A purchasing group of towns needs a robotic lawn mower for school grounds, cemeteries and small parks, where staff call only once a week. It buys by open tender, so the offer is judged on price, proof of safety and repair on site. The lawns are uneven and sloping, children and visitors may be near, and crews hose the machines clean. Charging posts and buried boundary wires are already in place.

The maker builds garden machines. Its tooling must pay for itself within 10,000 mowers, and six people assemble them by hand.

| Need | Target or limit |
|---|---|
| Volume; tender price | 2,000 a year; 2,600 euro |
| Lawn | 5,000 m², nearly all cut every three days, in 14 h of daylight |
| Mowing per charge | 4 h at a mean draw of 65 W |
| Cutting height | 25 to 55 mm at least, set from the controls |
| Slope | 40% |
| Hump under one side of the front | 25 mm, all wheels staying down |
| Length, width, height | 850, 600, 400 mm while mowing |
| Mass | 18 kg |
| Touch that senses an obstacle | 60 N at most |
| Push on the front | 260 N |
| Lift at the carrying handle | 170 N |
| Upward push at the edge of the blade's guard | 80 N |
| Blade at rest after a stop or lift | 2 s; IEC 60335-2-107 |
| Water and dirt | IP45 |
| Charging post | Two sprung contacts, tips 6 mm across, 120 and 162 mm above ground, meeting the rear; 10 A; errors of 35 mm sideways and 6 mm in height |
| Battery or blade change | On site, one person, hand tools |

---

**Grip on uneven ground**

I size everything at the full 18 kg, which is 177 N. On a 40% slope 177 × 0.371 = 66 N pulls back, and I allow a tenth of the load square to the ground, 16 N, for rolling in grass. Two driven wheels of 145 mm radius must then give 82 / 2 × 0.145 = 5.9 N m each. A 40 W brushless gearmotor with a 150:1 planetary box gives 6 N m continuously and 15 N m at peak. At 230 degrees a second it drives the mower at 0.58 m/s.

Without a brake a stopped mower would creep on that slope, where 66 N asks 66 / 2 × 0.145 = 4.8 N m of each wheel. Each motor therefore has a spring-applied brake of 0.06 N m that closes when its power drops. Through the gearbox it holds 0.06 × 150 = 9 N m. The order must keep it within the gearmotor's 124 mm, since the neck leaves only 9 mm behind it.

A rigid frame on two drive wheels and two casters is the cheapest layout, but a hump under one caster unloads a drive wheel. Sprung casters would cure that and let the cutting height wander. I split the machine instead. A rear module carries the drive, battery and main board. A front module carries the cutter and casters. They roll against each other by 5 degrees each way in a neck. With casters 376 mm apart, that takes up 376 × tan 5° = 33 mm.

The neck's worst load is 260 N on the end of the bumper, at most 271 mm off the axis: 70 N m. A hollow aluminium pivot, 30 mm outside and 22 inside, has a section modulus of about 1,860 mm³, so it sees 38 MPa. Its polymer bushes stand 70 mm apart, centre to centre, and take 70 / 0.070 = 1,000 N each, or 2.1 MPa on 30 × 16 mm. The bore carries the only cable between the modules.

Each gearbox carries its wheel on its own bearings, which saves an axle. Half the weight, 88 N, acts 56.5 mm from the mounting face: 5 N m on the level. The gearbox order must state that and the side pull across a slope, up to 66 N at the tread. A 13 mm hexagon, engaged for 15.8 mm, drives a glass-filled nylon disc. At 15 N m the pressure on the nylon peaks near 34 MPa if the fit is close; whether reversing loads wear it until it needs a metal insert is to be tested.

**Cutting enough, and stopping in time**

A blade 250 mm across at 0.58 m/s covers 522 m² an hour. At 290 mm it would cover 605, but its tips would stand 20 mm nearer to a foot at the combs. Swinging razor blades on a disc need less torque, but they need changing often, and the staff come once a week. I take a rigid four-armed star of 2 mm spring steel on four screws. Its motor gives 0.45 N m at 2,500 rpm, 118 W at full load. A rigid blade hits harder, so the guard's skirt stands about 122 mm outside the tip circle, with combs at the sides and front.

To set the height I could raise the front on its casters, but that tilts the blade. Instead the motor rides in a cup on two rods, moved by a Tr8 × 2 screw. The thread's lead angle is about 5 degrees and its friction angle about 8, so it holds without a brake. One rod guides the cup in bushes; the other runs in a slot and only stops it turning, so the rods' spacing needn't be exact. The bushes' flanges are the end stops, at 20 and 65 mm of cut. A rubber lip seals the tapered cup.

The red button can't depend on software. Its two contacts drop the relays, which lay a resistor across each motor rail, and each driver then shorts its motor's windings. Magnets on the caster stems show when the nose is lifted, and one in the handle shows when it leaves its folded place.

**Feeling an obstacle**

The bumper bar slides 20 mm on two rods against two springs of 2.65 N/mm. They push with 16 N at rest and 32 N after 3 mm, where the Hall switches trip. At the stop they reach 122 N, having taken 69 N × 0.020 m = 1.4 J. At full speed 18 kg carries 3.0 J, so a square blow does reach the stop. Stiffer springs would absorb more but trip at a higher force. The springs' cups must stop the other 1.6 J; that blow is to be tested, both for their strength and against the standard. A blow at one end turns the bar about the far arm's pin until the near arm lands on a buttress. The bar spans the mower's full 541 mm; at 470 mm it would miss an obstacle that meets only the outer 35 mm of either side.

**The battery and the post**

Twenty-one 18650 cells give 25.9 V × 10.35 Ah = 268 Wh, or 4.1 h at 65 W. The pack goes up into a bay behind the axle on four screws, and its plugs mate blind, so nobody handles a cable on site. Tapered ribs centre the case first. The post's errors call for contacts of at least 76 × 18 mm; I make them 94 × 22.

**What 2,000 a year and 2,600 euro allow**

I expect this volume to pay for moulds but not for press tools, so plastics are moulded and sheet metal is laser-cut. The large tubs are glass-filled polypropylene; die-cast aluminium would be stiffer, but heavier and dearer. Glass-filled nylon goes into the wheels, neck, motor cup and rollers, and ASA on the hood and rear cover, which face the sun. A thermoformed hood needs a cheaper tool, but its vents and screw posts would then be handwork for six people. Walls are mostly 3 mm with 0.75 degrees of draft, and slides form the side openings.

Sharing saves tools. One mould makes all four treads, one all four wheel rings, and the mudguards and bumper arms fit either side. Only the guards are handed. Three identical driver boards run the wheels and the blade.

**Putting it together**

The rear housing takes its wheel drivers and neck first. The front module is built separately, slid into the neck and held by a circlip. Gearmotors, main board and handle follow. The rear cover's leads have loops, so that it can be held 100 mm above the housing while they are plugged in. Wheels, blade and battery come last. The blade motor's leads have a loop for the 45 mm of lift. Whether six people can build 2,000 a year this way is to be timed.

**Check against the brief**

- Price: not costed, nor is it shown that 29 moulds pay for themselves within 10,000 mowers; tools and labour must be priced first. Shared moulds, polypropylene tubs, like driver boards and laser-cut metal serve it.
- Lawn: to be tested. With about 1.3 h of charging per 4.1 h of mowing, three days give some 16,600 m² of path, 3.3 times the lawn; random paths then reach about 96%.
- Mowing time: not shown. It is 4.1 h with a new pack, if the draw is 65 W with the wheel brakes held open, which is to be measured; after 4 h only 8 Wh is left to reach the post. At 80% capacity it falls to 3.3 h, a real weakness. I ask the buyer whether 4 h must last as it ages: seven more cells would give 4.4 h at 80%, and with them as a fourth row the pack is 74 mm deep, which fits the case's 81 mm.
- Cutting height: met, 20 to 65 mm between the stops against 25 to 55.
- Slope: torque not shown. Straight uphill takes 5.9 of 6 N m, but the grass's drag is my guess and is to be measured; above 17 N the mower needs stronger gearmotors. Turns there draw on the 15 N m peak. Grip on wet grass is to be tested. The brakes hold a stopped mower with 9 N m a wheel against 4.8; that they fit within the gearmotor's length is for its maker to confirm.
- Hump: met, 33 mm against 25 with the casters in line and still 27 mm with both rollers swung inward.
- Size: met, about 756 × 541 × 349 mm against 850 × 600 × 400.
- Mass: to be weighed. The budget is 15.8 kg, but my estimates add up to about 17.7 kg. All further changes must fit in the 0.3 kg left, and seven more cells alone would take 0.36 kg, so other parts must lose weight.
- Touch: 32 N from the springs on the middle of the bar, plus a little from the rubber boot. I estimate 53 N at the foot of its lip; to be tested. Missed at the tail, where an obstacle isn't felt. The tail needs a sensing bar clear of the charging plates and of the battery's way down; its guides, springs and switches are still to be worked out.
- Front push: the pivot is safe at 38 MPa, or 114 with a threefold notch at its flange, against about 240 at yield; the bumper's guide and the plastic walls round the pivot's bolts are to be tested.
- Handle: to be tested. At 17.7 kg a full lift is 174 N, just over the 170 N asked. I sized the grip for 177 N, about 19 MPa at its middle; the posts that hold it are unproven.
- Guard: 80 N at a tooth, to be tested on the perforated deck.
- Blade stop: estimated at 1.3 s, 1.6 s with a hot motor, for a blade 290 mm across; this one has about two thirds of its inertia and stops sooner. This and the rest of the standard are to be tested. At cuts below 44 mm the blade runs lower than the front comb's tips, and below 38 mm lower than the side combs' too, so keeping feet out is the test I doubt most. If a foot stopped by the combs can still reach the blade at 250 mm across, it must be shortened further.
- IP45: to be tested; the cup's sliding lip is the seal I trust least. If it leaks, its squeeze of 0.7 to 1.3 mm must grow.
- Charging post: reach met, 94 × 22 mm against 76 × 18, with both errors at once. The steel plates' heating at 10 A is to be tested, as is how well the nose's two coils pick up the buried wire.
- Changes on site: four screws for the battery and four for the blade, all from below; to be tried with a crew.

The tail's sensing bar, the lighter parts and the seven more cells are not in the model that follows. The tail's bar, the test with feet and the maker's word on the brakes hold up its release; the battery waits for the buyer.

design.py (build123d, millimetres) builds the pieces and their assembly, and ends with product, the parts list, where each made piece names the folder of its shop programs. Part 1 of 4:

FILE: design.py
"""Robotic lawn mower of two modules. x runs across (left is +x), y to the rear, z up; the origin is on the floor under the rear axle."""

import functools
import math

from build123d import *


# Mouldings and their screws
WALL, DRAFT, PIN_DRAFT = 3, 0.75, 0.55
SLOPE = math.tan(math.radians(DRAFT))
BOSS, PILOT, CLEAR, TOWER_BORE = 8.4, 3.3, 4.5, 10  # for 4.2 thread-forming screws
SMALL_BOSS, SMALL_PILOT, SMALL_CLEAR = 6.4, 2.3, 3.2  # for 2.9 thread-forming screws
GASKET, GASKET_GAP, GASKET_WIDTH = 3, 2, 4  # foam squeezed by a third
BOARD, STANDOFF = 1.6, 10
SEAL_WASHER, SEAL_GROOVE, SEAL_DEPTH = 1, (23.3, 26.1), 1.5  # the captive washers of sealing screws and nuts, and the groove of a 47 x 2 O-ring
PIN_GRIP, BUSH_GRIP, PANEL_HOLE = 0.1, 0.09, 8.2  # interference of pins and bushes in plastic, and the hole of an M8 sensor or vent

# Drive wheels; z runs outward from the middle of a wheel
WHEEL_R, WHEEL_X, WHEEL_TURN = 145, 222, 16
BAND_WIDTH, BAND_Z, TREAD_GROOVE, LUGS, LUG_DEPTH = 37, 20.5, 6.5, 22, 7
LUG_PITCH = 360 / LUGS
LUG_POCKET = [(-15, 20, 0), (-8.5, 2.5, 6), (8.5, 2.5, 6), (15, 20, 0)]
WHEEL_SCREWS, RING_SCREW_R, DISC_SCREW_R = 8, 102, 79
RING_IN, RING_OUT, RING_HEIGHT, RING_Z = 89, 115, 7, 32.7
DRUM_R, DISC_R, DISC_Z, HUB_START, HUB_FLOOR, HUB_TOP = 113, 87, -15, -22, 8, 22
OUTPUT_D, HEXAGON, HEXAGON_Z, CAP_D, CAP_HEIGHT, CAP_SEAT = 17, 13, -12, 50, 12, 16
CAP_MOUTH, CAP_LEAD_IN = 16.9, 20  # the seat's lead-in for the cap's O-ring
MOTOR_X, GEARBOX_D, GEARMOTOR_LENGTH, MOTOR_FLANGE_D, MOTOR_FLANGE, MOTOR_BOLTS = 165.5, 42, 124, 74, 6, 44
MOTOR_SOCKETS, MOTOR_SOCKET_Z = (20, 30, 12), -GEARMOTOR_LENGTH - 6  # a block on the motor's end that passes through the gearbox's hole

# Rear housing
RIM, SHELF_Z, FLOOR_Z, END_Z, CHANNEL_Z, WELL_Z = 186, 170, 112, 95, 88, 45
ROOF = RIM - WALL
COVER_X, REAR_X, BAY_X, BAY_FRONT, BAY_BACK, TAIL_X, POST_X, LINTEL_Y = 170, 165, 119, 52, 145, 55, 86, 180
REAR_SIDE = [(REAR_X, 138, 4), (POST_X, 174, 0), (POST_X, 188, 3)]
COVER_SIDE = [(COVER_X, -72, 14), (COVER_X, 150, 8)]
FINS, FIN_X, FIN_PITCH, FIN_OUT = 7, 162, 12, 13
CHANNEL_RIBS, POST_RIBS, SKID, SKID_Z = (-10, 2, 14, 26), (67, 78), (130, 144, 72, 104), 80
BLIND_HOLES = [(4, 60, -28, FLOOR_Z), (4, 102, -32, FLOOR_Z), (5, 111, 12, WELL_Z), (6, 131, 62, FLOOR_Z), (6, 153, 93, FLOOR_Z), (6, 130, 122, FLOOR_Z)]  # diameter and mouth
BAY_GUIDES, BAY_GUIDE = [(45, BAY_FRONT, 0), (100, BAY_BACK, 180), (BAY_X, 98, 90)], 1.45  # tapered ribs that centre the battery to 0.3 before its plugs meet
REAR_BREATHER, FRONT_BREATHER = (110, -56), (0, -381)
COVER_SCREWS = [(147, -51, 265), (74, -42, 268), (147, 113, 228), (104, 155, 200)]  # x, y, top of the tower
BATTERY_SCREWS = [(x, y) for x in (-80, 80) for y in (63, 134)]
CONNECTORS, CONNECTOR_SCREWS = [((92, 98), 90), ((0, 133), 0)], 36
MAIN_BOARD, MAIN_AT, MAIN_HOLES = (164, 76), (0, 87), (128, 60)
DRIVER_BOARD, DRIVER_AT, DRIVER_HOLES = (76, 56), (71, 13), (66, 46)

# Rear cover, display lid, stop button and trim
COVER_Z, ARCH_Y, ARCH_Z, ARCH_R, DECK_Z, COVER_EDGE, NOTCH_X, NOTCH_Y = RIM + GASKET_GAP, 5, 165, 146, 230, 7, 84, 168
TRAY_Z, DISPLAY_Y, DISPLAY_WINDOW, DISPLAY_HOLES = 252, 82, (98, 56), (116, 50)
RADIO_AT, RADIO_HOLES = (-122, 10, 290), 44
RAIN_AT, RAIN_D = (137, 149), 12
SCOOP_D, SCOOP_DEPTH, SCOOP_Y = 20, 7, 136  # lets a finger reach the folded handle
KEY_AT, KEY_FLOOR, KEY_WELL, KEY_SWITCH_D, KEY_BARREL = (54, 28), 282, (42, 66, 14, 56), 16, 11  # the main switch under the lid
STOP_Y, STOP_D, STOP_TOP, STOP_FLOOR, STOP_SKIRT, STOP_TRAVEL, PLUNGER_D, PLUNGER_TOP = 2, 46, 322, 297, 7, 3, 12, 316
LID_X, LID_IN, LID_OUT, LID_FRONT, LID_BACK, LID_TAB = 79, ARCH_R + 0.1, ARCH_R + 7, -45, 121, 125.5
HINGE_R, HINGE_ANGLE, HINGE_PIN, HINGE_X, KNUCKLE, LID_OPENS = ARCH_R + 3.6, 20.5, 3, LID_X - 5.7, 4, 129.9  # the open lid leans on the hood
LID_RIBS = (44, 55, 66)
TRIM, TRIM_HOLE, TRIM_IN, TRIM_OUT, TRIM_FRONT, TRIM_BACK = 1.5, 2.9, 81, 93, -24, 61  # the last two are angles from the top
TRIM_SCREWS = [(87, 10), (87, 38), (62, 58.8)]  # x and angle from the top

# Mudguards; z points outward at the middle of the arc
GUARD_R, GUARD_HALF, GUARD_LEAN, FINGER_Y, FINGER_WIDTH, FINGER_TIP, MUDGUARD_SCREW_Z = 157, 126, 27, 74, 21, 242, 122
MUDGUARD_IN, MUDGUARD_OUT, MUDGUARD_BEVEL = 182, 268, 1.8

# Handle; its origin is on the pivot
HANDLE_Y, HANDLE_Z, HANDLE_X, HANDLE_DEPTH, HANDLE_FOOT, HANDLE_GRIP, HANDLE_TOP = 181, 166, 82, 22, 25, 47, 66
LINK_X, LINK, LINK_WIDTH, LINK_PIN = 76, 3, 14, 34
HANDLE_DIP, HANDLE_SEAM_X = 2.5, 57
CATCH, CATCH_X, CATCH_Z = (30, 10, 5), 40, 52  # two magnets on the right keep the handle folded
HANDLE_SENSOR = (CATCH_X, 149, 212)

# Battery
CASE_X, CASE_FRONT, CASE_BACK, CASE_Z, BLOCK_X, BLOCK_Y, BLOCK_Z, CASE_WALL = 117, 54, 143, 72, 53, 205, 104, 2.5
CASE_RIM = ROOF - CASE_WALL
CELL_D, CELL_LENGTH, CELL_PITCH, PACK_Y, PACK_HEIGHT = 18.6, 67, 18.4, 94, 77  # 18650 cells in shrink film
PLATE, PLATE_SIZE, PLATE_Z, PLATE_STUDS, STUD_D = 1.5, (94, 22), (162, 120), 60, 3
BAY_GASKET, BAY_GASKET_SIZE, BAY_GASKET_SEAT, PLUG_SIZE = 2, (33, 21), 1.3, (24, 12)
BLOCK_FINS, SOCKET_Z, SOCKET_D, SOCKET_NUT = (-47, -24, 24, 47), 97, 12, 14

# Neck and pivot; z runs to the rear from the neck's flange
NECK_Z, NECK_Y, NECK_FLANGE, NECK_BOLTS, NECK_D, NECK_FRONT, NECK_BACK = 130, -30.5, 78, 60, 74, -44, 38
PIVOT_D, PIVOT_BORE, PIVOT_FLANGE_D, PIVOT_FLANGE, PIVOT_BOLT_R, NECK_BUSH_D, NECK_BUSH_FLANGE, NECK_SEAT, ROLL = 30, 22, 66, 8, 27, 34, 42, 16, 5
PIVOT_Y = NECK_Y + NECK_FRONT - 2 - PIVOT_FLANGE
PIVOT_GROOVE, PIVOT_RECESS, NECK_GLAND = NECK_Y + NECK_BACK + 3.5 - PIVOT_Y, 30.4, 1.2  # the last two seat O-rings
GLAND_Z, GLAND_WALL, GLAND_BORE = NECK_FRONT + NECK_SEAT + NECK_GLAND, 3, PIVOT_D + 0.2  # the wall behind the neck's O-ring

# Front chassis
FRONT_RIM, LEDGE_Z, BEAM_Z, SPINE_Z, NOSE_Z, FRONT_X, FRONT_BACK, FRONT_Y, FRONT_FLANGE = 182, 135, 122, 110, 85, 99, PIVOT_Y - 0.3, -446, 5
FRONT_SIDE = [(FRONT_X, FRONT_BACK, 14), (FRONT_X, -340, 10), (229, -340, 12), (229, -399, 20), (204, -424, 30), (85, FRONT_Y, 100)]
NOSE_SIDE = [(81, -425, 12), (81, -357, 8), (70, -345, 10), (66, -280, 52)]
LID_SCREWS, LID_BOSS_Z = [(84, -101), (84, -222), (91, -350), (116, -424), (211, -357)], 156
LID_EARS, LID_RIM = [(71, -458), (200, -437)], 10  # screws ahead of the gasket, and the rib over it
FRONT_LID_Z, TURRET_Z, CUTTER_ROOF_Z = FRONT_RIM + GASKET_GAP, 304, 250
FRONT_BOARD, FRONT_BOARD_Y, FRONT_HOLES, BLADE_DRIVER_Y = (120, 56), -388, (110, 46), -325
COIL_AT, SENSOR_REACH = (122, -390, 134), 14
COMB_X, COMB_TEETH, COMB_PITCH, COMB_Z, COMB_SCREW = 105, 6, 39.6, 44, (10, -435)

# Blade guards
DECK_GUARD_Z, DOME_Z, DOME_R, DOME_Y, SKIRT_X, SKIRT_Z, TOOTH_Z = 125, 153, 170, -205, 250, 66, 38
GUARD_TEETH, GUARD_SCREWS = (-278, -238, -198, -158), [(111, -305), (111, -205), (111, -108)]
OUTRIGGERS = [((195, -327), [(181, -341), (209, -341)], LEDGE_Z + 2), ((205, -170), [(FRONT_X - 1, -192), (FRONT_X - 1, -128)], DOME_Z + 1)]  # a deck screw, the roots of its two ribs, and their foot

# Cutter and lift; the offsets are from the blade's axis
BLADE_Y, CUT_HEIGHT, CUT_RANGE, BLADE_R, BLADE, BLADE_TIP, BLADE_ROOT, BLADE_TURN = -192, 45, (20, 65), 125, 2, 19, 42, 29
BLADE_SCREW_R, BLADE_PILOT, BEVEL_ANGLE, BEVEL_LAND, BEVEL_LENGTH = 17.5, 12, 25, 0.4, 65
HUB_D, HUB_FLANGE, HUB_NECK, HUB_HEIGHT, SHAFT_D, SHAFT_END, HUB_SET_Z = 48, 8, 24, 17, 10, 5, 12.5
CUP_Z, CUP_R, CUP_HEIGHT, SLEEVE, BLADE_MOTOR_BOLT_R = CUT_HEIGHT + 21, 42, 102, 43, 19
RODS, LEAD_AT, HOME_AT, ROD_D, ROD_BUSH_D, ROD_THREAD = [(-61, -9), (37, 50)], (-72, 21), (58, -14), 8, 10, (4, 11)  # the rod beside the screw guides, the other only stops turning
BUSH_FLANGE = 1  # the rod bushes' flanges are the lift's stops
LOW_STOP = CUP_Z + CUP_HEIGHT - BUSH_FLANGE + CUT_RANGE[0] - CUT_HEIGHT
BRIDGE_Z, BRIDGE, LIFT_BOLT_R, GROMMET_AT = LOW_STOP + SLEEVE + 2 * BUSH_FLANGE + CUT_RANGE[1] - CUT_RANGE[0], 3, 12, (-42, 26)
LEAD, NUT_SCREW_R, COUPLING_D, COUPLING_BORE, COUPLING_LENGTH, COUPLING_SCREWS = 2, 8, 16, 6, 24, (6, 18)
COUPLING_Z = BRIDGE_Z - 4 - COUPLING_LENGTH
WIPER_BORE, WIPER_LIP = 80.4, 7
WIPER, WIPER_CLAMPED, WIPER_R, WIPER_SCREW_R, LIFT_CAP_D, LIFT_CAP, CAP_SCREW_R, CAP_SEAL_DEPTH = 2, 1.7, 55, 49, 40, 5, 14, 1.15

# Casters; the origin is on the floor under the stem
CASTER_TURNS = (0, 18)
CASTER_X, CASTER_Y, TRAIL, ROLLER_R, ROLLER_HALF, RIM_R, BEARING_Z = 188, -386, 34, 55, 27, 46, 18.8
TYRE_RIB, SPACER, ROLLER_SEAT_D = 1.5, 13, 21.92
FORK, FORK_X, FORK_TOP, FORK_BEND, FORK_HALF = 3, 42, 120, 3, 19
FORK_LEG = [(FORK_HALF, 92, 30), (-8, 56, 20), (-22, 40, 14), (-49, 40, 14), (-49, 66, 14), (-FORK_HALF, 94, 25)]
SCRAPER, SCRAPER_WIDTH, SCRAPER_EYE, SCRAPER_PIN, SCRAPER_BEND = 2, 12, 32, 18, 2
SCRAPER_ENDS = [(-1, 40, 40, 17), (1, 82, 45, 20)]  # way, straight length, bend angle, tip length
STEM_D, STEM_BUSH_D, STEM_COLLAR, STEM_TOWER, CASTER_DROP, AXLE_D = 12, 14, 5, (126, 164), 4, 8
STEM_HOLE, AXLE_HOLE, STEM_THREAD, AXLE_THREAD = 10.1, 5.3, (6, 12), (5, 11)  # a thread has a size and a depth
FELT_BORE = 11.6  # the soft felt wipes the stem so lightly that a lifted caster drops by its own weight

# Bumper; the guide's z runs forward from the chassis
BUMPER_Z, BUMPER_HEIGHT, BUMPER_TRAVEL, BUMPER_ROD_X, BAR_SEAT_Y, LIP_DEPTH = 154, 53, 20, 35, -508, 15
BAR_FRONT = [(-273.5, -465, 0), (-252, -502.7, 10), (0, -577, 720), (252, -502.7, 10), (273.5, -465, 0)]  # with its back cut, the bar is as wide as the hood
BAR_BACK = [(-280, -468, 0), (0, -535, 960), (280, -468, 0)]
LIP_SIDE = [(190, -15, 0), (190, -30, 5), (132, -44, 25), (118, -76, 8)]
ARM_AT, ARM_HALF, ARM_TAIL = (212, -491), 20, 59.5
ARM_PLAN = [(-4.4, -20.2, 0), (-1.4, -20.2, 0), (-1.4, -4.4, 0), (5, -4.4, 4), (17.4, 12.4, 1), (16.6, 14, 0), (17.4, 16.5, 0), (19.4, 18, 1), (23, 34, 1), (21.3, 35.5, 0), (21.6, 38.5, 0), (23.7, 40, 1),
            (25, ARM_TAIL, 3), (5.7, ARM_TAIL, 6), (5.7, 17, 10), (-4.4, 2.6, 4)]
# A pin in each arm's slot holds the bar against its springs. Struck at one end, the bar turns 2.5 degrees about the far pin, until the near arm lands on its buttress
ARM_PIN, ARM_SLOT = 5, [(8.5, 29, 2), (18.5, 29, 2), (18.8, 39, 0), (22, ARM_TAIL - 2.8, 2), (8.5, ARM_TAIL - 2.8, 2)]
ARM_PIN_AT, BUTTRESS_Y = (ARM_AT[0] + 13.5, ARM_AT[1] + ARM_TAIL - WALL - ARM_PIN / 2), ARM_AT[1] + ARM_TAIL + BUMPER_TRAVEL
GUIDE_Y, GUIDE_SIZE, GUIDE_FACE, GUIDE_BACK, GUIDE_SCREW, BOOT_CUFF, BOOT_FOLD = FRONT_Y - 0.5, (122, 36), 22, -15.5, (*LID_EARS[0], 146), (100, 28), 7
GUIDE_BOSS, GUIDE_SLOT, GUIDE_TIES = (15.8, 14.2), [(8.4, 8.25), (12, 8.95)], (7, -7)  # the rods' greased slots widen to the rear, so that the bar can turn 3.4 degrees
CUFF_LENGTH, CUFF_WALL, CUFF_GROOVE, BOOT_WALL = 4, 1.2, 1.8, 2.2  # a groove squeezes each end of the boot all round
BAR_SEAT = GUIDE_Y - BAR_SEAT_Y
GUIDE_NOSE, GUIDE_NOSE_SLOT = BAR_SEAT - BUMPER_TRAVEL - 1, (10.2, GUIDE_SLOT[0][1])  # the rods' guides reach forward inside the boot, so that a push on the bar's lip doesn't jam them
BOOT_LENGTH, BUMPER_ROD, ROD_SINK = BAR_SEAT - GUIDE_FACE, 100, 19  # the rods' shoulders are sunk in the bar
SPRING_X, SPRING_WIRE, SPRING_D, SPRING_COILS, SPRING_FREE, SPRING_FITTED, SPRING_CUP = 14, 1.6, 15, 9, 51, 48, 19.4  # 16 N together at rest, 122 N at the stop

# Hood. Half sections from the nose to the rear edge: spine, crown, crown edge, dome side, dome foot, step top, step foot, wing, shoulder, flank, flank foot, sill, rim
HOOD_SECTIONS = [
    [(0, -494, 191), (30, -493, 191), (56, -491, 191), (72, -489, 191), (87, -486, 191), (103, -483, 191), (115, -481, 191), (174, -467, 191), (223, -445, 191), (240, -424, 191), (246, -412, 158), (250, -404, 138), (254, -396, 119)],
    [(0, -491, 215), (30, -490, 215), (56, -488, 215), (72, -486, 215), (87, -483, 215), (103, -480, 215), (115, -477, 208), (172, -464, 208), (220, -441, 209), (238, -414, 197), (246, -402, 161), (251, -394, 140), (255, -386, 119)],
    [(0, -446, 233), (30, -444, 233), (54, -437, 234), (72, -432, 235), (89, -434, 234), (110, -441, 234), (122, -440, 225), (176, -428, 227), (232, -408, 229), (239, -396, 200), (249, -380, 163), (254, -372, 141), (258, -362, 120)],
    [(0, -431, 250), (28, -429, 249), (52, -422, 247), (68, -412, 247), (90, -400, 244), (118, -402, 244), (130, -400, 236), (180, -390, 236), (233, -376, 234), (241, -366, 203), (252, -348, 166), (258, -338, 143), (263, -328, 121)],
    [(0, -350, 302), (30, -350, 300), (58, -350, 293), (80, -350, 273), (104, -350, 256), (127, -350, 257), (138, -348, 248), (180, -346, 243), (233, -342, 237), (244, -324, 205), (258, -303, 172), (265, -295, 150), (271, -285, 121)],
    [(0, -315, 319), (30, -315, 317), (59, -315, 310), (84, -315, 285), (112, -316, 264), (133, -316, 265), (144, -316, 256), (165, -315, 252), (186, -312, 242), (207, -300, 211), (232, -282, 171), (260, -274, 164), (264, -264, 122)],
    [(0, -250, 342), (31, -250, 340), (61, -250, 333), (87, -252, 304), (124, -254, 280), (143, -254, 279), (154, -254, 270), (168, -254, 263), (182, -254, 252), (206, -250, 212), (233, -243, 171), (260, -240, 164), (263, -234, 123)],
    [(0, -165, 353), (33, -165, 351), (64, -167, 344), (91, -172, 318), (130, -180, 295), (150, -182, 292), (161, -184, 283), (171, -186, 272), (181, -188, 259), (206, -194, 215), (233, -200, 171), (258, -203, 164), (262, -200, 124)],
    [(0, -88, 347), (35, -90, 345), (67, -94, 337), (96, -103, 319), (128, -118, 302), (148, -125, 297), (160, -129, 288), (170, -133, 277), (180, -139, 264), (206, -154, 217), (233, -166, 171), (257, -171, 164), (261, -170, 125)],
    [(0, -72, 314), (36, -73, 313), (68, -76, 310), (98, -84, 304), (128, -97, 299), (148, -106, 297), (159, -111, 289), (169, -116, 278), (179, -123, 265), (206, -141, 217), (233, -154, 171), (256, -160, 164), (261, -160, 125)],
]
HOOD_BLENDS_ACROSS = [0, 0, 16, 0, 12, 7, 7, 0, 12, 9, 11, 10, 0]  # how far each crease is blended; 0 runs smoothly through
HOOD_BLENDS_ALONG = [0, 10, 12, 14, 10, 12, 0, 0, 0, 0]
VENTS, VENT_WIDTH, VENT_TOP, VENT_FOOT, VENT_TOP_STEP, VENT_FOOT_STEP = 6, 4, (-274, 245), (-256, 185), (11.6, 1.4), (13.4, -0.8)
HOOD_SCREW, HOOD_POST, DIMPLE = (195, -379, 228), (120, -150, 264), (0, -170, 349)


# Features

def both(side):
    """A plan that is the same left and right, from its +x side."""
    return [*side, *((-x, y, r) for x, y, r in side[::-1])]


def paired(spots):
    """Each spot and its mirror image."""
    return [(way * spot[0], *spot[1:]) for spot in spots for way in (1, -1)]


def oblong(x0, x1, y0, y1, r=0):
    return [(x0, y0, r), (x1, y0, r), (x1, y1, r), (x0, y1, r)]


def centred(size, r=0, x=0, y=0):
    return oblong(x - size[0] / 2, x + size[0] / 2, y - size[1] / 2, y + size[1] / 2, r)


def corners(size, x=0, y=0):
    return [corner[:2] for corner in centred(size, 0, x, y)]


def circle_of(r, count, start=0):
    return [(r * math.cos(math.radians(start + 360 * k / count)), r * math.sin(math.radians(start + 360 * k / count))) for k in range(count)]


def bends_of(plan, inset=0.0):
    """Each corner (x, y, radius) of a plan that is drawn in by inset: its place, its radius, the ways in and out, and the angle between them."""
    points = [Vector(*corner[:2]) for corner in plan]
    way = math.copysign(1, sum(a.cross(b).Z for a, b in zip(points, points[1:] + points[:1])))
    for before, here, after, corner in zip(points[-1:] + points, points, points[1:] + points[:1], plan):
        u, v = (here - before).normalized(), (after - here).normalized()
        angle = math.atan2(u.cross(v).Z, u.dot(v))
        r = max(corner[2] - math.copysign(1, angle) * way * inset, 0.4) if corner[2:] and corner[2] else 0
        yield here + Vector(-u.Y - v.Y, u.X + v.X) * (way * inset / (1 + u.dot(v))), r, u, v, angle


def outline(plan, inset=0.0):
    """The face inside a plan."""
    turns = []
    for here, r, u, v, angle in bends_of(plan, inset):
        reach = r * math.tan(abs(angle) / 2)
        turns.append((here - u * reach, here + (v - u).normalized() * (r / math.cos(angle / 2) - r) if r else None, here + v * reach))
    edges = []
    for (start, middle, end), following in zip(turns, turns[1:] + turns[:1]):
        edges += [Edge.make_three_point_arc(start, middle, end)] if middle is not None else []
        edges.append(Edge.make_line(end, following[0]))
    return Face(Wire(edges))


def block(plan, z0, z1, inset=0.0, draft=DRAFT, on=Plane.XY):
    """A prism on a plan that narrows by its draft from z0 to z1; a negative draft widens it."""
    if not draft:
        return Solid.extrude(on.offset(z0) * outline(plan, inset), on.z_dir * (z1 - z0))
    drawn_in = inset + abs(z1 - z0) * math.tan(math.radians(draft))
    return Solid.make_loft([(on.offset(z) * outline(plan, i)).outer_wire() for z, i in ((z0, inset), (z1, drawn_in))], ruled=True)


def peg(d, z0, z1, draft=0.0, on=Plane.XY):
    """A round of diameter d at z0 that narrows by its draft toward z1."""
    base, length = Plane(on.offset(z0).origin, on.x_dir, on.z_dir * (z1 - z0)), abs(z1 - z0)
    return Solid.make_cone(d / 2, d / 2 - length * math.tan(math.radians(draft)), length, base) if draft else Solid.make_cylinder(d / 2, length, base)


def rib(profile, thick, root, tip, x=0):
    """A rib across x with a (y, z) profile, thick at the height of its root and drafted toward its tip."""
    reach = [corner[0] for corner in profile]
    return (block(profile, x - thick, x + thick, draft=0, on=Plane.YZ) & block(oblong(x - thick / 2, x + thick / 2, min(reach) - 9, max(reach) + 9), root, tip, draft=PIN_DRAFT)).solid()


def pad(*sizes, **more):
    add(block(*sizes, **more))


def pocket(*sizes, **more):
    add(block(*sizes, **more), mode=Mode.SUBTRACT)


def boss(d, tip, root, draft=DRAFT, on=Plane.XY):
    add(peg(d, tip, root, -draft, on))


def bore(d, floor, mouth, draft=0.0, on=Plane.XY):
    add(peg(d, floor, mouth, -draft, on), mode=Mode.SUBTRACT)


def core(d, mouth, floor, on=Plane.XY):
    """A moulded hole that narrows from its mouth."""
    add(peg(d, mouth, floor, PIN_DRAFT, on), mode=Mode.SUBTRACT)


def through(holes, thickness):
    """Holes (d, x, y) through a sheet that lies on z = 0."""
    add([Pos(x, y) * peg(d, 0, thickness) for d, x, y in holes], mode=Mode.SUBTRACT)


def drill(holes):
    """Holes that are drilled after moulding: diameter, mouth (z points out of the hole) and depth."""
    add([mouth * peg(d, -depth, 1) for d, mouth, depth in holes], mode=Mode.SUBTRACT)


def turned(profile, mode=Mode.ADD):
    """Revolves an (r, z) profile about z."""
    revolve(Plane.XZ * outline(profile), Axis.Z, mode=mode)


def screw_bosses(spots, tip, root, d=BOSS, pilot=PILOT):
    """Bosses for thread-forming screws, cored down to the wall that they stand on."""
    with Locations(*spots):
        boss(d, tip, root + math.copysign(0.5, root - tip))
        core(pilot, tip, root)


def rounded_foot(solid, r):
    return solid.fillet(r, solid.faces().sort_by(Axis.Z)[0].edges())


def rounded_keel(solid, r):
    return solid.fillet(r, solid.faces().sort_by(Axis.Z)[0].edges().sort_by(SortBy.LENGTH)[2:])


def web(a, b, thick, root, tip):
    """An upright rib from one spot to another, drafted toward its tip."""
    return block(oblong(0, math.dist(a, b), -thick / 2, thick / 2), root, tip, draft=PIN_DRAFT, on=Plane((*a, 0), Vector(b) - Vector(a), UP))


def facing(at, way, x=None):
    return Plane(origin=at, z_dir=way, x_dir=x).location


UP, DOWN, LEFT, RIGHT, BACK, AHEAD = (0, 0, 1), (0, 0, -1), (1, 0, 0), (-1, 0, 0), (0, 1, 0), (0, -1, 0)
FORWARD = Plane.XZ  # sketches in (x, z), lengths toward the nose


# Drive wheels

def make_tread():
    half, inner = BAND_WIDTH / 2, TREAD_GROOVE / 2 - BAND_Z
    with BuildPart() as tread:
        turned([(WHEEL_R, 0, 0), (WHEEL_R - 0.7, half, 1), (129, half, 2), (122, 6, 4), (116, 13, 1.5), (92.2, 13, 0), (92.2, 7, 0), (114, 7, 0), (121, 0, 6), (132.5, 7, 2.8), (133.5, inner, 0), (WHEEL_R - 0.7, inner, 1)])
        for way in (1, -1):
            with PolarLocations(0, LUGS, way * LUG_PITCH / 4):
                pocket([(y, way * z, r) for y, z, r in LUG_POCKET], WHEEL_R - LUG_DEPTH, WHEEL_R + 1, draft=-6, on=Plane.YZ)
        with PolarLocations(RING_SCREW_R, WHEEL_SCREWS):
            bore(9.6, 0, half)
    return tread.part


def make_wheel_drum():
    seat = BAND_Z + 7
    with BuildPart() as drum:
        turned([(70, DISC_Z), (88, DISC_Z), (88.3, -RING_Z), (91.4, -RING_Z), (91.8, -1.5), (110, -1.5), (110.4, -seat), (DRUM_R - 0.4, -seat), (DRUM_R, 0),
                (DRUM_R - 0.4, seat), (110.4, seat), (110, 1.5), (91.8, 1.5), (91.4, RING_Z), (88.6, RING_Z), (88, DISC_Z + WALL), (70, DISC_Z + WALL)])
        for way in (1, -1):
            screw_bosses(circle_of(RING_SCREW_R, WHEEL_SCREWS), way * RING_Z, way * 1.5)
        with PolarLocations(84.5, WHEEL_SCREWS):
            boss(12.4, 8, DISC_Z + 1)
            bore(6.4, 5, DISC_Z, DRAFT)
        with Locations(*circle_of(DISC_SCREW_R, WHEEL_SCREWS, 22.5)):
            bore(CLEAR, DISC_Z, DISC_Z + WALL)
    return drum.part


def make_wheel_disc():
    back = DISC_Z - WALL
    with BuildPart() as hollow:
        turned([(11.3, back), (68.5, back), (67, DISC_Z + 1.4), (28.1, 6.3), (27.8, HUB_TOP - WALL), (11.8, HUB_TOP - WALL)])
        with PolarLocations(0, WHEEL_SCREWS):
            pocket(oblong(5, 75, -0.8, 0.8), back, HUB_TOP, draft=-PIN_DRAFT)
    with BuildPart() as disc:
        turned([(0, HUB_START), (11.2, HUB_START), (11.3, back), (DISC_R, back), (DISC_R, DISC_Z), (69.4, DISC_Z), (69.4, DISC_Z + WALL - 0.5), (31, 8, 2), (30.8, HUB_TOP, 1.5), (0, HUB_TOP)])
        add(hollow.part, mode=Mode.SUBTRACT)
        with Locations(*circle_of(DISC_SCREW_R, WHEEL_SCREWS, 22.5)):
            boss(BOSS, back - 12, back + 1)
            core(PILOT, DISC_Z, back - 9.5)
        bore(OUTPUT_D + 0.2, HEXAGON_Z, HUB_START, PIN_DRAFT)
        pocket(circle_of((HEXAGON + 0.15) / math.sqrt(3), 6), HUB_FLOOR - 4, HEXAGON_Z, draft=-PIN_DRAFT)  # the gearbox's 13 hexagon
        bore(6.6, 0, HUB_FLOOR)
        core(CAP_SEAT, HUB_TOP, HUB_FLOOR)
        add(peg(CAP_MOUTH, HUB_TOP, HUB_TOP - WALL, CAP_LEAD_IN), mode=Mode.SUBTRACT)
    return disc.part


def make_wheel_ring():
    with BuildPart() as ring:
        turned([(RING_IN, 0), (RING_IN + 2.6, 0), (RING_IN + 2.8, 4), (RING_OUT - 2.8, 4), (RING_OUT - 2.6, 0), (RING_OUT, 0), (RING_OUT - 0.2, RING_HEIGHT - 1.6, 1), (RING_OUT - 6, RING_HEIGHT), (RING_IN + 0.3, RING_HEIGHT, 1)])
        with PolarLocations(RING_SCREW_R, WHEEL_SCREWS):
            boss(14, 0, 5)
            bore(9, WALL, RING_HEIGHT, 2)
            bore(CLEAR, 0, WALL)
        with PolarLocations(RING_SCREW_R, WHEEL_SCREWS, 180 / WHEEL_SCREWS):
            core(3, RING_HEIGHT, RING_HEIGHT - 1.5)
    return ring.part


def make_wheel_cap():
    """An O-ring on its spigot keeps it in the disc."""
    r, under, pilot, spigot = CAP_D / 2, CAP_HEIGHT - 2.5, CAP_SEAT / 2 - 0.15, CAP_SEAT / 2 - 1.25
    with BuildPart() as cap:
        turned([(0, CAP_HEIGHT), (r - 0.3, CAP_HEIGHT, 2), (r, 0), (r - 2.2, 0), (r - 2.5, under), (pilot + 0.2, under), (pilot, -2), (spigot, -2), (spigot - 0.1, -8), (spigot - 0.5, -8.5), (5.3, -8.5), (5.1, under), (0, under)])
    return cap.part


def make_gearmotor():
    """Brushless motor with its brake, 42 planetary gearbox and output flange; z = 0 is the face that bears on the housing."""
    r, nose = GEARBOX_D / 2, WHEEL_X + HUB_START - MOTOR_X - 3
    with BuildPart() as case:
        turned([(0, -GEARMOTOR_LENGTH), (r - 1, -GEARMOTOR_LENGTH, 2), (r - 1, -68), (r, -67), (r, 0), (SEAL_GROOVE[0], 0), (SEAL_GROOVE[0], SEAL_DEPTH), (SEAL_GROOVE[1], SEAL_DEPTH), (SEAL_GROOVE[1], 0), (MOTOR_FLANGE_D / 2, 0),
                (MOTOR_FLANGE_D / 2, MOTOR_FLANGE, 1), (24, MOTOR_FLANGE), (22, nose, 2), (OUTPUT_D / 2 + 0.05, nose), (OUTPUT_D / 2 + 0.05, 0), (0, 0)])
        with Locations(*corners((MOTOR_BOLTS, MOTOR_BOLTS))):
            bore(5.5, 0, MOTOR_FLANGE)
        # Keyed sockets for the phases and for the Hall sensors, thermistor and brake; they open toward -x
        pad(centred(MOTOR_SOCKETS[:2], 2), -GEARMOTOR_LENGTH, -GEARMOTOR_LENGTH - MOTOR_SOCKETS[2], draft=0)
        for y, size in ((7, (13, 8)), (-7, (13, 5))):
            pocket(centred(size, 0.5, y, MOTOR_SOCKET_Z), -MOTOR_SOCKETS[0] / 2, 6 - MOTOR_SOCKETS[0] / 2, draft=0, on=Plane.YZ)
    return case.part


def make_gearmotor_shaft():
    shoulder, end = WHEEL_X + HEXAGON_Z - MOTOR_X, WHEEL_X + HUB_FLOOR - 4.2 - MOTOR_X
    with BuildPart() as shaft:
        boss(OUTPUT_D, 0.05, shoulder, 0)
        with BuildSketch(Plane.XY.offset(shoulder)):
            RegularPolygon(HEXAGON / 2, 6, major_radius=False)
        extrude(amount=end - shoulder)
        bore(6, end - 16, end)
    return shaft.part


# Rear module

COVER_PLAN = both([*COVER_SIDE, (NOTCH_X, 192, 8), (NOTCH_X, NOTCH_Y, 4)])
BAY_PLAN = both([(BAY_X, BAY_FRONT, 0), (BAY_X, BAY_BACK, 4), (TAIL_X, BAY_BACK, 2), (TAIL_X, 230, 0)])
REAR_LEVELS = [
    (both([(REAR_X, -67, 10), *REAR_SIDE]), SHELF_Z),
    (both([(46, NECK_Y + 0.5, 0), (120, -47, 30), (REAR_X, -50, 6), *REAR_SIDE]), FLOOR_Z),
    (oblong(-46, 46, NECK_Y + 0.5, BAY_FRONT), CHANNEL_Z),
    *((oblong(way * 110, way * REAR_X, -36, BAY_FRONT), END_Z) for way in (1, -1)),
    *((oblong(way * 23, way * BAY_X, -24, BAY_FRONT), WELL_Z) for way in (1, -1)),
]
SKIDS = [oblong(way * SKID[0], way * SKID[1], *SKID[2:], 6) for way in (1, -1)]
MOTOR_PAD = oblong(-33, 45, END_Z + 2, ROOF)
NECK_PAD = oblong(-42, 42, CHANNEL_Z + 1, SHELF_Z)
POST_HOLES = [(4 - PIN_GRIP, facing((way * TAIL_X, HANDLE_Y, HANDLE_Z), (-way, 0, 0)), POST_X - TAIL_X + 1.5) for way in (1, -1)]
CONNECTOR_PLACES = [Pos(*at) * Rot(Z=turn) for at, turn in CONNECTORS]
CONNECTOR_SPOTS = [tuple((place * Pos(way * CONNECTOR_SCREWS / 2, 0)).position)[:2] for place in CONNECTOR_PLACES for way in (1, -1)]
# A wheel driver lies on two pegs under its gearmotor, and is screwed down behind it
WHEEL_DRIVER_PEGS, WHEEL_DRIVER_SPOTS = ([spot for way in (1, -1) for spot in corners(DRIVER_HOLES, way * DRIVER_AT[0], DRIVER_AT[1])[k:k + 2]] for k in (0, 2))


def rear_wall_y(x):
    (x0, y0, _), (x1, y1, _) = REAR_SIDE[:2]
    return y0 + (x - x0) * (y1 - y0) / (x1 - x0)


def motor_holes(way):
    """The gearbox's way through an end wall, and its four bolt holes."""
    holes = [(GEARBOX_D + 0.4, 0, WHEEL_R), *((5.5, y, z) for y, z in corners((MOTOR_BOLTS, MOTOR_BOLTS), 0, WHEEL_R))]
    return [Pos(0, y, z) * peg(d, way * (REAR_X - 7), way * (REAR_X + 4), on=Plane.YZ) for d, y, z in holes]


def neck_holes():
    holes = [(NECK_BUSH_D + 9.4, 0, NECK_Z), *((5.5, x, z) for x, z in corners((NECK_BOLTS, NECK_BOLTS), 0, NECK_Z))]
    return [Pos(x, 0, z) * peg(d, -NECK_Y - 6, -NECK_Y + 2, on=FORWARD) for d, x, z in holes]


def link_slots():
    play = LINK_WIDTH / 2 + 0.1
    return [block(oblong(way * (LINK_X - 1.7), way * (LINK_X + 1.7), HANDLE_Y - play, 195), HANDLE_Z - play, RIM + 1, draft=-PIN_DRAFT) for way in (1, -1)]


def make_rear_housing(drilled=True):
    with BuildPart() as room:
        add([*(block(plan, RIM, floor + WALL, WALL) for plan, floor in REAR_LEVELS), *(block(skid, FLOOR_Z + WALL, SKID_Z + WALL, WALL, 5) for skid in SKIDS)])
        pocket(oblong(-BAY_X, BAY_X, BAY_FRONT, 230), RIM, 30, -WALL, -DRAFT)
        add([Pos(x, y) * peg(TOWER_BORE + 2 * WALL, top, FLOOR_Z, -DRAFT) for x, y, top in paired(COVER_SCREWS)], mode=Mode.SUBTRACT)
        add([Pos(way * x, y) * peg(d + 5, z + 8.5, z, -DRAFT) for d, x, y, z in BLIND_HOLES for way in (1, -1)], mode=Mode.SUBTRACT)
    with BuildPart() as housing:
        add([*(block(plan, RIM, floor) for plan, floor in REAR_LEVELS), *(block(skid, FLOOR_Z + WALL, SKID_Z, draft=5) for skid in SKIDS)])
        pad(both([*COVER_SIDE, (POST_X, 191, 3)]), ROOF, RIM, draft=0)
        for way in (1, -1):
            pad(MOTOR_PAD, way * (REAR_X - 2), way * MOTOR_X, draft=0, on=Plane.YZ)
        pad(NECK_PAD, -NECK_Y - 2.5, -NECK_Y, draft=0, on=FORWARD)
        # Fins across the tail, and ribs under the neck and the posts
        fins = [(x, rear_wall_y(abs(x))) for x, in paired([(FIN_X - k * FIN_PITCH,) for k in range(FINS)])]
        add([rib([(y - 3, ROOF + 1, 0), (y + FIN_OUT, ROOF + 1, 0), (y + FIN_OUT - 1.2, FLOOR_Z + 2, 11), (y - 3, FLOOR_Z + 2, 0)], 3.2, ROOF + 1, FLOOR_Z, x) for x, y in fins])
        add([block(oblong(-26, 26, y - 1.2, y + 1.2), CHANNEL_Z + 1, 62) for y in CHANNEL_RIBS])
        pad(oblong(-2.5, 2.5, NECK_Y + 3, CHANNEL_RIBS[0] - 5, 2), CHANNEL_Z + 1, CHANNEL_Z - 5)
        add([block(centred((2.4, 2.4), 0, x, 185.5), FLOOR_Z + 1, FLOOR_Z - 5) for x, in paired([(x,) for x in POST_RIBS])])
        add(room.part, mode=Mode.SUBTRACT)
        # Lip inside the gasket, towers of the cover's screws, and bosses for the battery, connectors, boards and the handle's switch
        lip = block(COVER_PLAN, RIM, RIM + 4, GASKET_WIDTH + 0.3, 2) - block(COVER_PLAN, RIM, RIM + 4, GASKET_WIDTH + 2.5, -2)
        towers = [Pos(x, y) * peg(TOWER_BORE + 2 * WALL, top, RIM, -DRAFT) for x, y, top in paired(COVER_SCREWS)]
        small = [(*spot, root + height, root) for spots, root, height in ((CONNECTOR_SPOTS, RIM, 8), (corners(MAIN_HOLES, *MAIN_AT), RIM, 16), (WHEEL_DRIVER_SPOTS, WELL_Z + WALL, STANDOFF)) for spot in spots]
        small.append((*HANDLE_SENSOR, RIM))
        add([lip, *towers, *(Pos(x, y) * peg(11, RIM + 11, RIM - 1, -DRAFT) for x, y in BATTERY_SCREWS), *(Pos(x, y) * peg(SMALL_BOSS, tip, root - 0.5, -DRAFT) for x, y, tip, root in small)])
        seat = WELL_Z + WALL + STANDOFF
        add([Pos(x, y) * post for x, y in WHEEL_DRIVER_PEGS for post in (peg(4.2, seat, WELL_Z + 1, -DRAFT), peg(2.9, seat, seat + 3, DRAFT))])
        # Battery bay, and the hollow posts of the handle
        post = [(TAIL_X + 4, BAY_BACK + 4, 2), (BAY_X - 1, BAY_BACK + 4, 2), (BAY_X - 1, rear_wall_y(BAY_X - 1) - 4.4, 2), (POST_X - 4, rear_wall_y(POST_X - 4) - 4.4, 2), (POST_X - 4, 184, 2), (TAIL_X + 4, 184, 2)]
        posts = [block([(way * x, y, r) for x, y, r in post], ROOF, 100, draft=-DRAFT) for way in (1, -1)]
        add([block(BAY_PLAN, ROOF, 30, -WALL * SLOPE, -DRAFT), block(oblong(1 - TAIL_X, TAIL_X - 1, LINTEL_Y, 230, 2), ROOF - 1, RIM + 1, draft=0), *posts, *link_slots()], mode=Mode.SUBTRACT)
        guide = rib([(-1.5, ROOF + 1, 0), (BAY_GUIDE, ROOF + 1, 0), (BAY_GUIDE - 0.14, ROOF - 12, 0), (-1.5, ROOF - 45, 0)], 3, ROOF + 1, ROOF - 45)
        add([Pos(way * x, y) * Rot(Z=way * turn) * guide for x, y, turn in BAY_GUIDES for way in (1, -1)])
        holes = [Pos(x, y) * hole for x, y, top in paired(COVER_SCREWS) for hole in (peg(TOWER_BORE, top - WALL, 100, -DRAFT), peg(CLEAR, top - WALL, top))]
        holes += [Pos(x, y) * peg(6, ROOF, RIM + 8.5) for x, y in BATTERY_SCREWS] + [Pos(x, y) * peg(SMALL_PILOT, tip, root, PIN_DRAFT) for x, y, tip, root in small]
        holes += [place * block(centred(PLUG_SIZE, 1), ROOF, RIM, -0.3, 0) for place in CONNECTOR_PLACES]
        holes += [Pos(way * x, y) * peg(d, z, z + 6, PIN_DRAFT) for d, x, y, z in BLIND_HOLES for way in (1, -1)]
        holes.append(Pos(*REAR_BREATHER) * peg(PANEL_HOLE, SHELF_Z, SHELF_Z + WALL))
        add([*holes, *motor_holes(1), *motor_holes(-1), *neck_holes()], mode=Mode.SUBTRACT)
        if drilled:
            drill(POST_HOLES)
    return housing.part


def make_rear_gasket():
    with BuildPart() as gasket:
        pad(COVER_PLAN, 0, GASKET, draft=0)
        pocket(COVER_PLAN, 0, GASKET, GASKET_WIDTH, 0)
    return gasket.part


DISPLAY_FRAME = centred([side + 2 * GASKET_WIDTH for side in DISPLAY_WINDOW], 3)


def make_display_gasket():
    """Seals the display against the tray."""
    with BuildPart() as gasket:
        pad(DISPLAY_FRAME, 0, GASKET, draft=0)
        pocket(centred(DISPLAY_WINDOW, 3), 0, GASKET, draft=0)
    return gasket.part


def on_arch(x, angle, r=ARCH_R):
    """A place on the cover's arch, so many degrees to the rear of its top, with z pointing out of it."""
    return Pos(x, ARCH_Y, ARCH_Z) * Rot(X=-angle) * Pos(Z=r)


def ceiling(y):
    """The height of the cover's inside."""
    return max(ARCH_Z + math.sqrt(max((ARCH_R - WALL) ** 2 - (y - ARCH_Y) ** 2, 0)), DECK_Z - WALL)


def cover_form(inset):
    r, deck = ARCH_R - inset, DECK_Z - inset
    foot = ARCH_Y + math.sqrt(r * r - (deck - ARCH_Z) ** 2)
    with BuildPart() as form:
        with BuildSketch(Plane.YZ) as side:
            with Locations((ARCH_Y, ARCH_Z)):
                Circle(r)
            add(outline(oblong(ARCH_Y, 220, ARCH_Z, deck)))
            fillet(side.vertices().sort_by_distance((foot, deck, 0))[0], 4 + inset)
        extrude(amount=200, both=True)
        add(block(COVER_PLAN, COVER_Z, 330, inset), mode=Mode.INTERSECT)
        upright = lambda face: abs(face.normal_at().Z) < 0.05
        walls = {edge for face in form.faces() if upright(face) for edge in face.edges()}
        fillet([edge for face in form.faces() if not upright(face) and face.center().Z > COVER_Z + 1 for edge in face.edges() if edge in walls], COVER_EDGE - inset)
    return form.part


def mudguard_place(way):
    """The mudguard's own frame: on the axle, leaning to the rear, and square to the cover's drafted flank."""
    return Pos(way * COVER_X, 0, COVER_Z) * Rot(Y=-way * DRAFT) * Pos(0, 0, WHEEL_R - COVER_Z) * Rot(X=-GUARD_LEAN) * Rot(Z=90 - 90 * way) * Pos(-COVER_X, 0, 0)


MUDGUARD_SPOTS = [mudguard_place(way) * Pos(COVER_X, y, MUDGUARD_SCREW_Z) * Rot(Y=90) for way in (1, -1) for y in (FINGER_Y, -FINGER_Y)]
HINGE = on_arch(0, -HINGE_ANGLE, HINGE_R)
TRIM_SPOTS = [on_arch(x, angle) for x, angle in paired(TRIM_SCREWS)]
RADIO_SPOTS = [(RADIO_AT[0] + way * RADIO_HOLES / 2, RADIO_AT[1]) for way in (1, -1)]
COVER_HOLES = [*((CLEAR, spot, WALL + 2) for spot in MUDGUARD_SPOTS), *((2.7, spot, WALL + 2) for spot in TRIM_SPOTS),
               *((HINGE_PIN - PIN_GRIP, HINGE * Rot(Y=way * 90) * Pos(Z=HINGE_X - 0.2), KNUCKLE + 2) for way in (1, -1))]

def make_rear_cover(drilled=True):
    tray, drain, key_well = oblong(-68, 68, 46, 135, 8), oblong(-4, 4, STOP_Y + 30, 52), oblong(*KEY_WELL, 6)
    scoop, scoop_end = Plane((0, SCOOP_Y, DECK_Z + SCOOP_D / 2), LEFT, (0, NOTCH_Y - SCOOP_Y, -SCOOP_DEPTH)), NOTCH_Y - SCOOP_Y + 6
    with BuildPart() as room:
        add(cover_form(WALL))
        # What the tray, the wells, the scoop and the bosses keep
        pocket(key_well, KEY_FLOOR - WALL, 330, -WALL, -DRAFT)
        bore(SCOOP_D + 2 * WALL, 4, scoop_end, on=scoop)
        pocket(tray, TRAY_Z - WALL, 330, -WALL, -DRAFT)
        pocket(drain, STOP_FLOOR - WALL, 330, -WALL, -DRAFT)
        with Locations((0, STOP_Y)):
            bore(78, STOP_FLOOR - WALL, 330, DRAFT)
        add([Pos(x, y) * peg(BOSS, top, 330, -DRAFT) for x, y, top in paired(COVER_SCREWS)], mode=Mode.SUBTRACT)
        with Locations(*RADIO_SPOTS):
            bore(SMALL_BOSS, RADIO_AT[2], 330, DRAFT)
    with BuildPart() as cover:
        add(cover_form(0))
        add(room.part, mode=Mode.SUBTRACT)
        pocket(tray, TRAY_Z, 330, 0, -DRAFT)
        pocket(drain, STOP_FLOOR, 330, 0, -DRAFT)  # lets rain run out of the button's well
        pocket(key_well, KEY_FLOOR, 330, 0, -DRAFT)
        with Locations(KEY_AT):
            bore(KEY_SWITCH_D + 0.2, KEY_FLOOR - WALL, KEY_FLOOR)  # the 16 panel hole of IEC 60947-5-1
        bore(SCOOP_D, 4, scoop_end, on=scoop)
        pocket(centred(DISPLAY_WINDOW, 3, 0, DISPLAY_Y), TRAY_Z - WALL, TRAY_Z, draft=0)
        screw_bosses(corners(DISPLAY_HOLES, 0, DISPLAY_Y), TRAY_Z - WALL - 9, TRAY_Z - WALL, SMALL_BOSS, SMALL_PILOT)
        with Locations((0, STOP_Y)):
            bore(72, STOP_FLOOR, 330, DRAFT)
            bore(22.3, STOP_FLOOR - WALL, STOP_FLOOR)  # the 22 panel hole of IEC 60947-5-1
        add([Pos(x, y) * peg(PILOT, top, ceiling(y), PIN_DRAFT) for x, y, top in paired(COVER_SCREWS)], mode=Mode.SUBTRACT)
        with Locations(*RADIO_SPOTS):
            core(SMALL_PILOT, RADIO_AT[2], ceiling(RADIO_AT[1]))
        with Locations(RAIN_AT):
            bore(PANEL_HOLE, DECK_Z - WALL, DECK_Z)
        # Lugs of the lid's hinge
        _, y, z = HINGE.position
        lug = [(y - 3.6, z - 6.2, 0), (y + 3.6, z - 3.6, 0), (y + 2.9, z + 2.9, 2.8), (y - 2.9, z + 2.9, 2.8)]
        add([rib(lug, KNUCKLE, z - 7, z + 4, way * (HINGE_X - 0.2 - KNUCKLE / 2)) for way in (1, -1)])
        if drilled:
            drill(COVER_HOLES)
    return cover.part


LID_PLAN = both([(LID_X, LID_FRONT, 5), (LID_X, LID_BACK, 9), (38, LID_BACK, 4), (32, LID_TAB, 4)])
LID_HINGE = Plane(Pos(0, -ARCH_Y, -ARCH_Z) * HINGE * Plane.YZ.location)
LID_EAR = [(9, -3.2, 0), (-3.2, -3.2, 3), (-3.2, 3.1, 3), (12.8, 2.6, 0)]


def make_display_lid():
    """Its origin is on the axis of the cover's arch."""
    drum = lambda r: peg(2 * r, -90, 90, on=Plane.YZ)
    with BuildPart() as lid:
        pad(LID_PLAN, 70, 160)
        add(drum(LID_OUT), mode=Mode.INTERSECT)
        fillet(max((face for face in lid.faces() if face.center().Z > 120), key=lambda face: face.area).edges(), 2.5)
        add(block(LID_PLAN, 70, 160, 2.5) & drum(LID_OUT - 2.5), mode=Mode.SUBTRACT)
        ribs = [Rot(X=-18) * block(centred((1.9, 220), 0, way * x), LID_OUT, 105, draft=0.6) for x in LID_RIBS for way in (1, -1)]
        add([blade & block(LID_PLAN, 70, 160, 1.5) & drum(LID_OUT - 1.5) for blade in ribs])
        add(drum(LID_IN), mode=Mode.SUBTRACT)
        # The dish round the stop button
        with Locations((0, STOP_Y - ARCH_Y)):
            add(peg(55, 142.5, 154, -45) & Pos(0, ARCH_Y - STOP_Y) * drum(LID_OUT - 1), mode=Mode.ADD)
            add(peg(STOP_D + 6, 144.5, 156, -45), mode=Mode.SUBTRACT)
            bore(STOP_D + 6, 140, 144.5)
        for way in (1, -1):
            pad(LID_EAR, way * (HINGE_X + 0.2), way * (HINGE_X + 0.2 + KNUCKLE), draft=0, on=LID_HINGE)
        bore(HINGE_PIN + 0.2, -LID_X, LID_X, on=LID_HINGE)
        # Grip notches in the tab
        with Locations(*((6 * k, LID_TAB) for k in range(-4, 5))):
            pocket(centred((2, 1.8)), 80, 95, draft=-DRAFT)
    return lid.part


def make_stop_button():
    """Its origin is on top of the switch's plunger."""
    r, top, grip = STOP_D / 2, STOP_TOP - PLUNGER_TOP, PLUNGER_D / 2 + 0.08
    with BuildPart() as button:
        turned([(0, top), (r - 0.4, top - 1, 3), (r, -STOP_SKIRT), (r - 2.4, -STOP_SKIRT), (r - 2.8, top - 3.5), (grip + 2.4, top - 3), (grip + 2.1, -8), (grip + 0.4, -8), (grip + 0.07, -7), (grip, 0), (grip - 1, 0), (grip - 1.1, top - 3), (0, top - 3)])
    return button.part


def trim_length(angle):
    """Length along the trim's neutral line from the top of the arch."""
    return math.radians(angle) * (ARCH_R + TRIM / 2)


TRIM_END = trim_length(TRIM_BACK)
TRIM_FLAT = [*both([(TRIM_IN, trim_length(TRIM_FRONT), 1), (TRIM_OUT, trim_length(TRIM_FRONT), 1), (TRIM_OUT, TRIM_END, 24)]),
             *both([(-TRIM_IN, TRIM_END - 12, 14), (-40, TRIM_END - 12, 3), (-33, TRIM_END - 4, 3)])]


def make_trim():
    """A flat U rolled to the arch; its origin is on the arch's axis."""
    with BuildPart() as trim:
        boss(2 * (ARCH_R + TRIM), -TRIM_OUT - 1, TRIM_OUT + 1, 0, Plane.YZ)
        bore(2 * ARCH_R, -TRIM_OUT - 1, TRIM_OUT + 1, on=Plane.YZ)
        rolled = lambda p, r: Vector(p.X, r * math.sin(p.Y / (ARCH_R + TRIM / 2)), r * math.cos(p.Y / (ARCH_R + TRIM / 2)))
        edges = outline(TRIM_FLAT).outer_wire().order_edges()
        loop = lambda r: Wire([Edge.make_spline([rolled(edge @ (k / 12), r) for k in range(13)]) for edge in edges])
        sides = Shell.make_loft([loop(ARCH_R - 1), loop(ARCH_R + TRIM + 1)], ruled=True)
        split(bisect_by=sides, keep=Keep.BOTH)
        add(min(trim.solids(), key=lambda solid: max(abs(corner.X) for corner in solid.vertices())), mode=Mode.REPLACE)
        with Locations(*(Pos(0, -ARCH_Y, -ARCH_Z) * spot for spot in TRIM_SPOTS)):
            bore(TRIM_HOLE, -1, TRIM + 1)
    return trim.part


def mudguard_drum(lift, taper=0):
    """The round that the mudguard lies on, crowned toward its outer edge."""
    r = GUARD_R + lift
    return Solid.revolve(outline([(140, 0, 0), (140, r + taper * 1.1, 0), (244, r, 120), (300, r - 11, 0), (300, 0, 0)]), 360, Axis.X)


def mudguard_holes():
    return [Pos(0, y, MUDGUARD_SCREW_Z) * peg(CLEAR, 165, 175, on=Plane.YZ) for y in (FINGER_Y, -FINGER_Y)]


def make_mudguard():
    plan = [(MUDGUARD_OUT, -GUARD_HALF, 44), (MUDGUARD_OUT, GUARD_HALF, 44), (MUDGUARD_IN, GUARD_HALF, 34), (MUDGUARD_IN, -GUARD_HALF, 34)]
    fingers = [[(COVER_X, y - FINGER_WIDTH / 2, 0), (FINGER_TIP, y - 8, 7), (FINGER_TIP, y + 8, 7), (COVER_X, y + FINGER_WIDTH / 2, 0)] for y in (FINGER_Y, -FINGER_Y)]
    foot, top = MUDGUARD_SCREW_Z - 12, GUARD_R + 5
    with BuildPart() as guard:
        pad(plan, 84, 170)
        add(mudguard_drum(0), mode=Mode.INTERSECT)
        crown = [face for face in guard.faces() if face.normal_at().Z > 0.3]
        chamfer([edge for face in crown for edge in face.edges() if sum(edge in other.edges() for other in crown) == 1], MUDGUARD_BEVEL)
        add(block(oblong(MUDGUARD_IN - 6, MUDGUARD_IN + 6, -FINGER_Y - 6, FINGER_Y + 6), 84, 170) & mudguard_drum(0))
        add([block(finger, 126, 175) & mudguard_drum(3, 5) for finger in fingers])
        add(mudguard_drum(-WALL), mode=Mode.SUBTRACT)
        under = block([(140, 0, 0), (140, GUARD_R + 5, 0), (244, GUARD_R - 0.5, 0), (244, 0, 0)], -40, 40, draft=0, on=FORWARD)
        hollows = [(block(finger, 126, 175, 2.6) & Rot(X=-way * math.degrees(math.asin(FINGER_Y / GUARD_R))) * under).solid() for finger, way in zip(fingers, (1, -1))]
        add([hollow.fillet(1, hollow.faces().sort_by(Axis.Z)[-1].edges()) for hollow in hollows], mode=Mode.SUBTRACT)
        # A leg at the root of each finger lies on the cover's flank
        thickness = block([(COVER_X, foot, 0), (COVER_X + WALL - 16 * SLOPE, foot, 0), (COVER_X + WALL + (top - foot - 16) * SLOPE, top, 0), (COVER_X, top, 0)], -90, 90, draft=0, on=FORWARD)
        legs = [block([(y - 9, foot, 3), (y + 9, foot, 3), (y + 9.8, top, 0), (y - 9.8, top, 0)], COVER_X, COVER_X + 5, draft=0, on=Plane.YZ) for y in (FINGER_Y, -FINGER_Y)]
        add([leg & thickness & mudguard_drum(1.5, 5) for leg in legs])
        gusset = [(COVER_X + 1, foot + 3, 0), (COVER_X + 4, foot + 3, 0), (COVER_X + 10, foot + 22, 0), (COVER_X + 10.4, top, 0), (COVER_X + 1, top, 0)]
        add([Pos(0, y + way * 7.7) * Rot(Z=-90) * rib(gusset, 2.8, top, foot) & mudguard_drum(1.5, 5) for y in (FINGER_Y, -FINGER_Y) for way in (1, -1)])
        add(mudguard_holes(), mode=Mode.SUBTRACT)
    return guard.part


HANDLE_LEG = HANDLE_X - 12
HANDLE_GAP = both([(HANDLE_LEG + 0.4, HANDLE_FOOT - 1, 0), (HANDLE_LEG, HANDLE_GRIP, 5)])
HANDLE_HOLES = [(3 - PIN_GRIP, facing((way * HANDLE_X, 0, LINK_PIN), (way, 0, 0)), HANDLE_X - HANDLE_LEG + 2) for way in (1, -1)]


def under_dip(depth):
    """What lies so far below the hollow arc of the grip's top."""
    end, top = HANDLE_X + 1, HANDLE_TOP - depth
    arc = Edge.make_three_point_arc((-end, top), (0, top - HANDLE_DIP), (end, top))
    sides = Wire.make_polygon([(end, top), (end, 0), (-end, 0), (-end, top)], close=False)
    return Solid.extrude(FORWARD.offset(-HANDLE_DEPTH) * Face(Wire([arc, *sides.edges()])), FORWARD.z_dir * 2 * HANDLE_DEPTH)


def make_handle(drilled=True):
    half, leg = HANDLE_DEPTH / 2, HANDLE_LEG
    with BuildPart() as handle:
        pad(oblong(-HANDLE_X, HANDLE_X, -half, half, 3), HANDLE_FOOT, HANDLE_TOP + 1)
        add(under_dip(0), mode=Mode.INTERSECT)
        fillet(handle.faces().sort_by(Axis.Z)[-1].edges(), 2.3)
        # A seam over each end of the grip
        top = HANDLE_TOP - HANDLE_DIP * (1 - (HANDLE_SEAM_X / HANDLE_X) ** 2)
        under_seam = block(oblong(-HANDLE_X, HANDLE_X, -half, half), HANDLE_FOOT, top - 0.6, 0.6)
        under_seam = under_seam.fillet(1.7, under_seam.faces().sort_by(Axis.Z)[-1].edges().filter_by(Axis.X))
        add([block(centred((1, 2 * HANDLE_DEPTH), 0, way * HANDLE_SEAM_X), HANDLE_GRIP - 1, HANDLE_TOP, draft=-PIN_DRAFT) - under_seam for way in (1, -1)], mode=Mode.SUBTRACT)
        pocket(HANDLE_GAP, -half - 1, half + 1, draft=0, on=FORWARD)
        for x0, x1 in ((1 - leg, -22), (-20, 20), (22, leg - 1)):
            add(block(oblong(x0, x1, WALL - half, half - WALL, 2), HANDLE_FOOT + 15, HANDLE_TOP, 0.2) & under_dip(2.5), mode=Mode.SUBTRACT)
        with Locations((LINK_X, 0), (-LINK_X, 0)):
            pocket(centred((LINK + 0.8, LINK_WIDTH + 0.8)), HANDLE_FOOT, HANDLE_TOP - WALL, draft=PIN_DRAFT)
        if drilled:
            drill(HANDLE_HOLES)
    return handle.part


LINK_FLAT = [(-LINK_WIDTH / 2, -LINK_WIDTH / 2, 6.9), (LINK_WIDTH / 2, -LINK_WIDTH / 2, 6.9), (LINK_WIDTH / 2, 56, 1.5), (-LINK_WIDTH / 2, 56, 1.5)]
LINK_HOLES = [(4.3, 0, 0), (3.2, 0, LINK_PIN)]


def make_handle_link():
    with BuildPart() as link:
        pad(LINK_FLAT, 0, LINK, draft=0)
        through(LINK_HOLES, LINK)
    return link.part


# Battery

def case_plan(notches):
    front, back = ([(72, y, 2), (72, y + way * 17, 6), (88, y + way * 17, 6), (88, y, 2)] if notches else [] for y, way in ((CASE_FRONT, 1), (CASE_BACK, -1)))
    return [*front, (CASE_X, CASE_FRONT, 4), (CASE_X, CASE_BACK, 4), *back[::-1]]


CASE_TAIL = [(BLOCK_X, CASE_BACK, 2), (BLOCK_X, BLOCK_Y, 4)]
CASE_LEVELS = [(both(case_plan(True)), CASE_Z), (oblong(-BLOCK_X, BLOCK_X, 130, BLOCK_Y, 4), BLOCK_Z), (oblong(-12, 12, 130, BLOCK_Y), SOCKET_Z - 11)]
CASE_FACE = both([(48, CASE_RIM - 3, 0), (48, BLOCK_Z + 4, 0), (10, BLOCK_Z + 4, 0), (10, SOCKET_Z - 10, 7)])
STUD_SPOTS = [(way * PLATE_STUDS / 2, z) for z in PLATE_Z for way in (1, -1)]
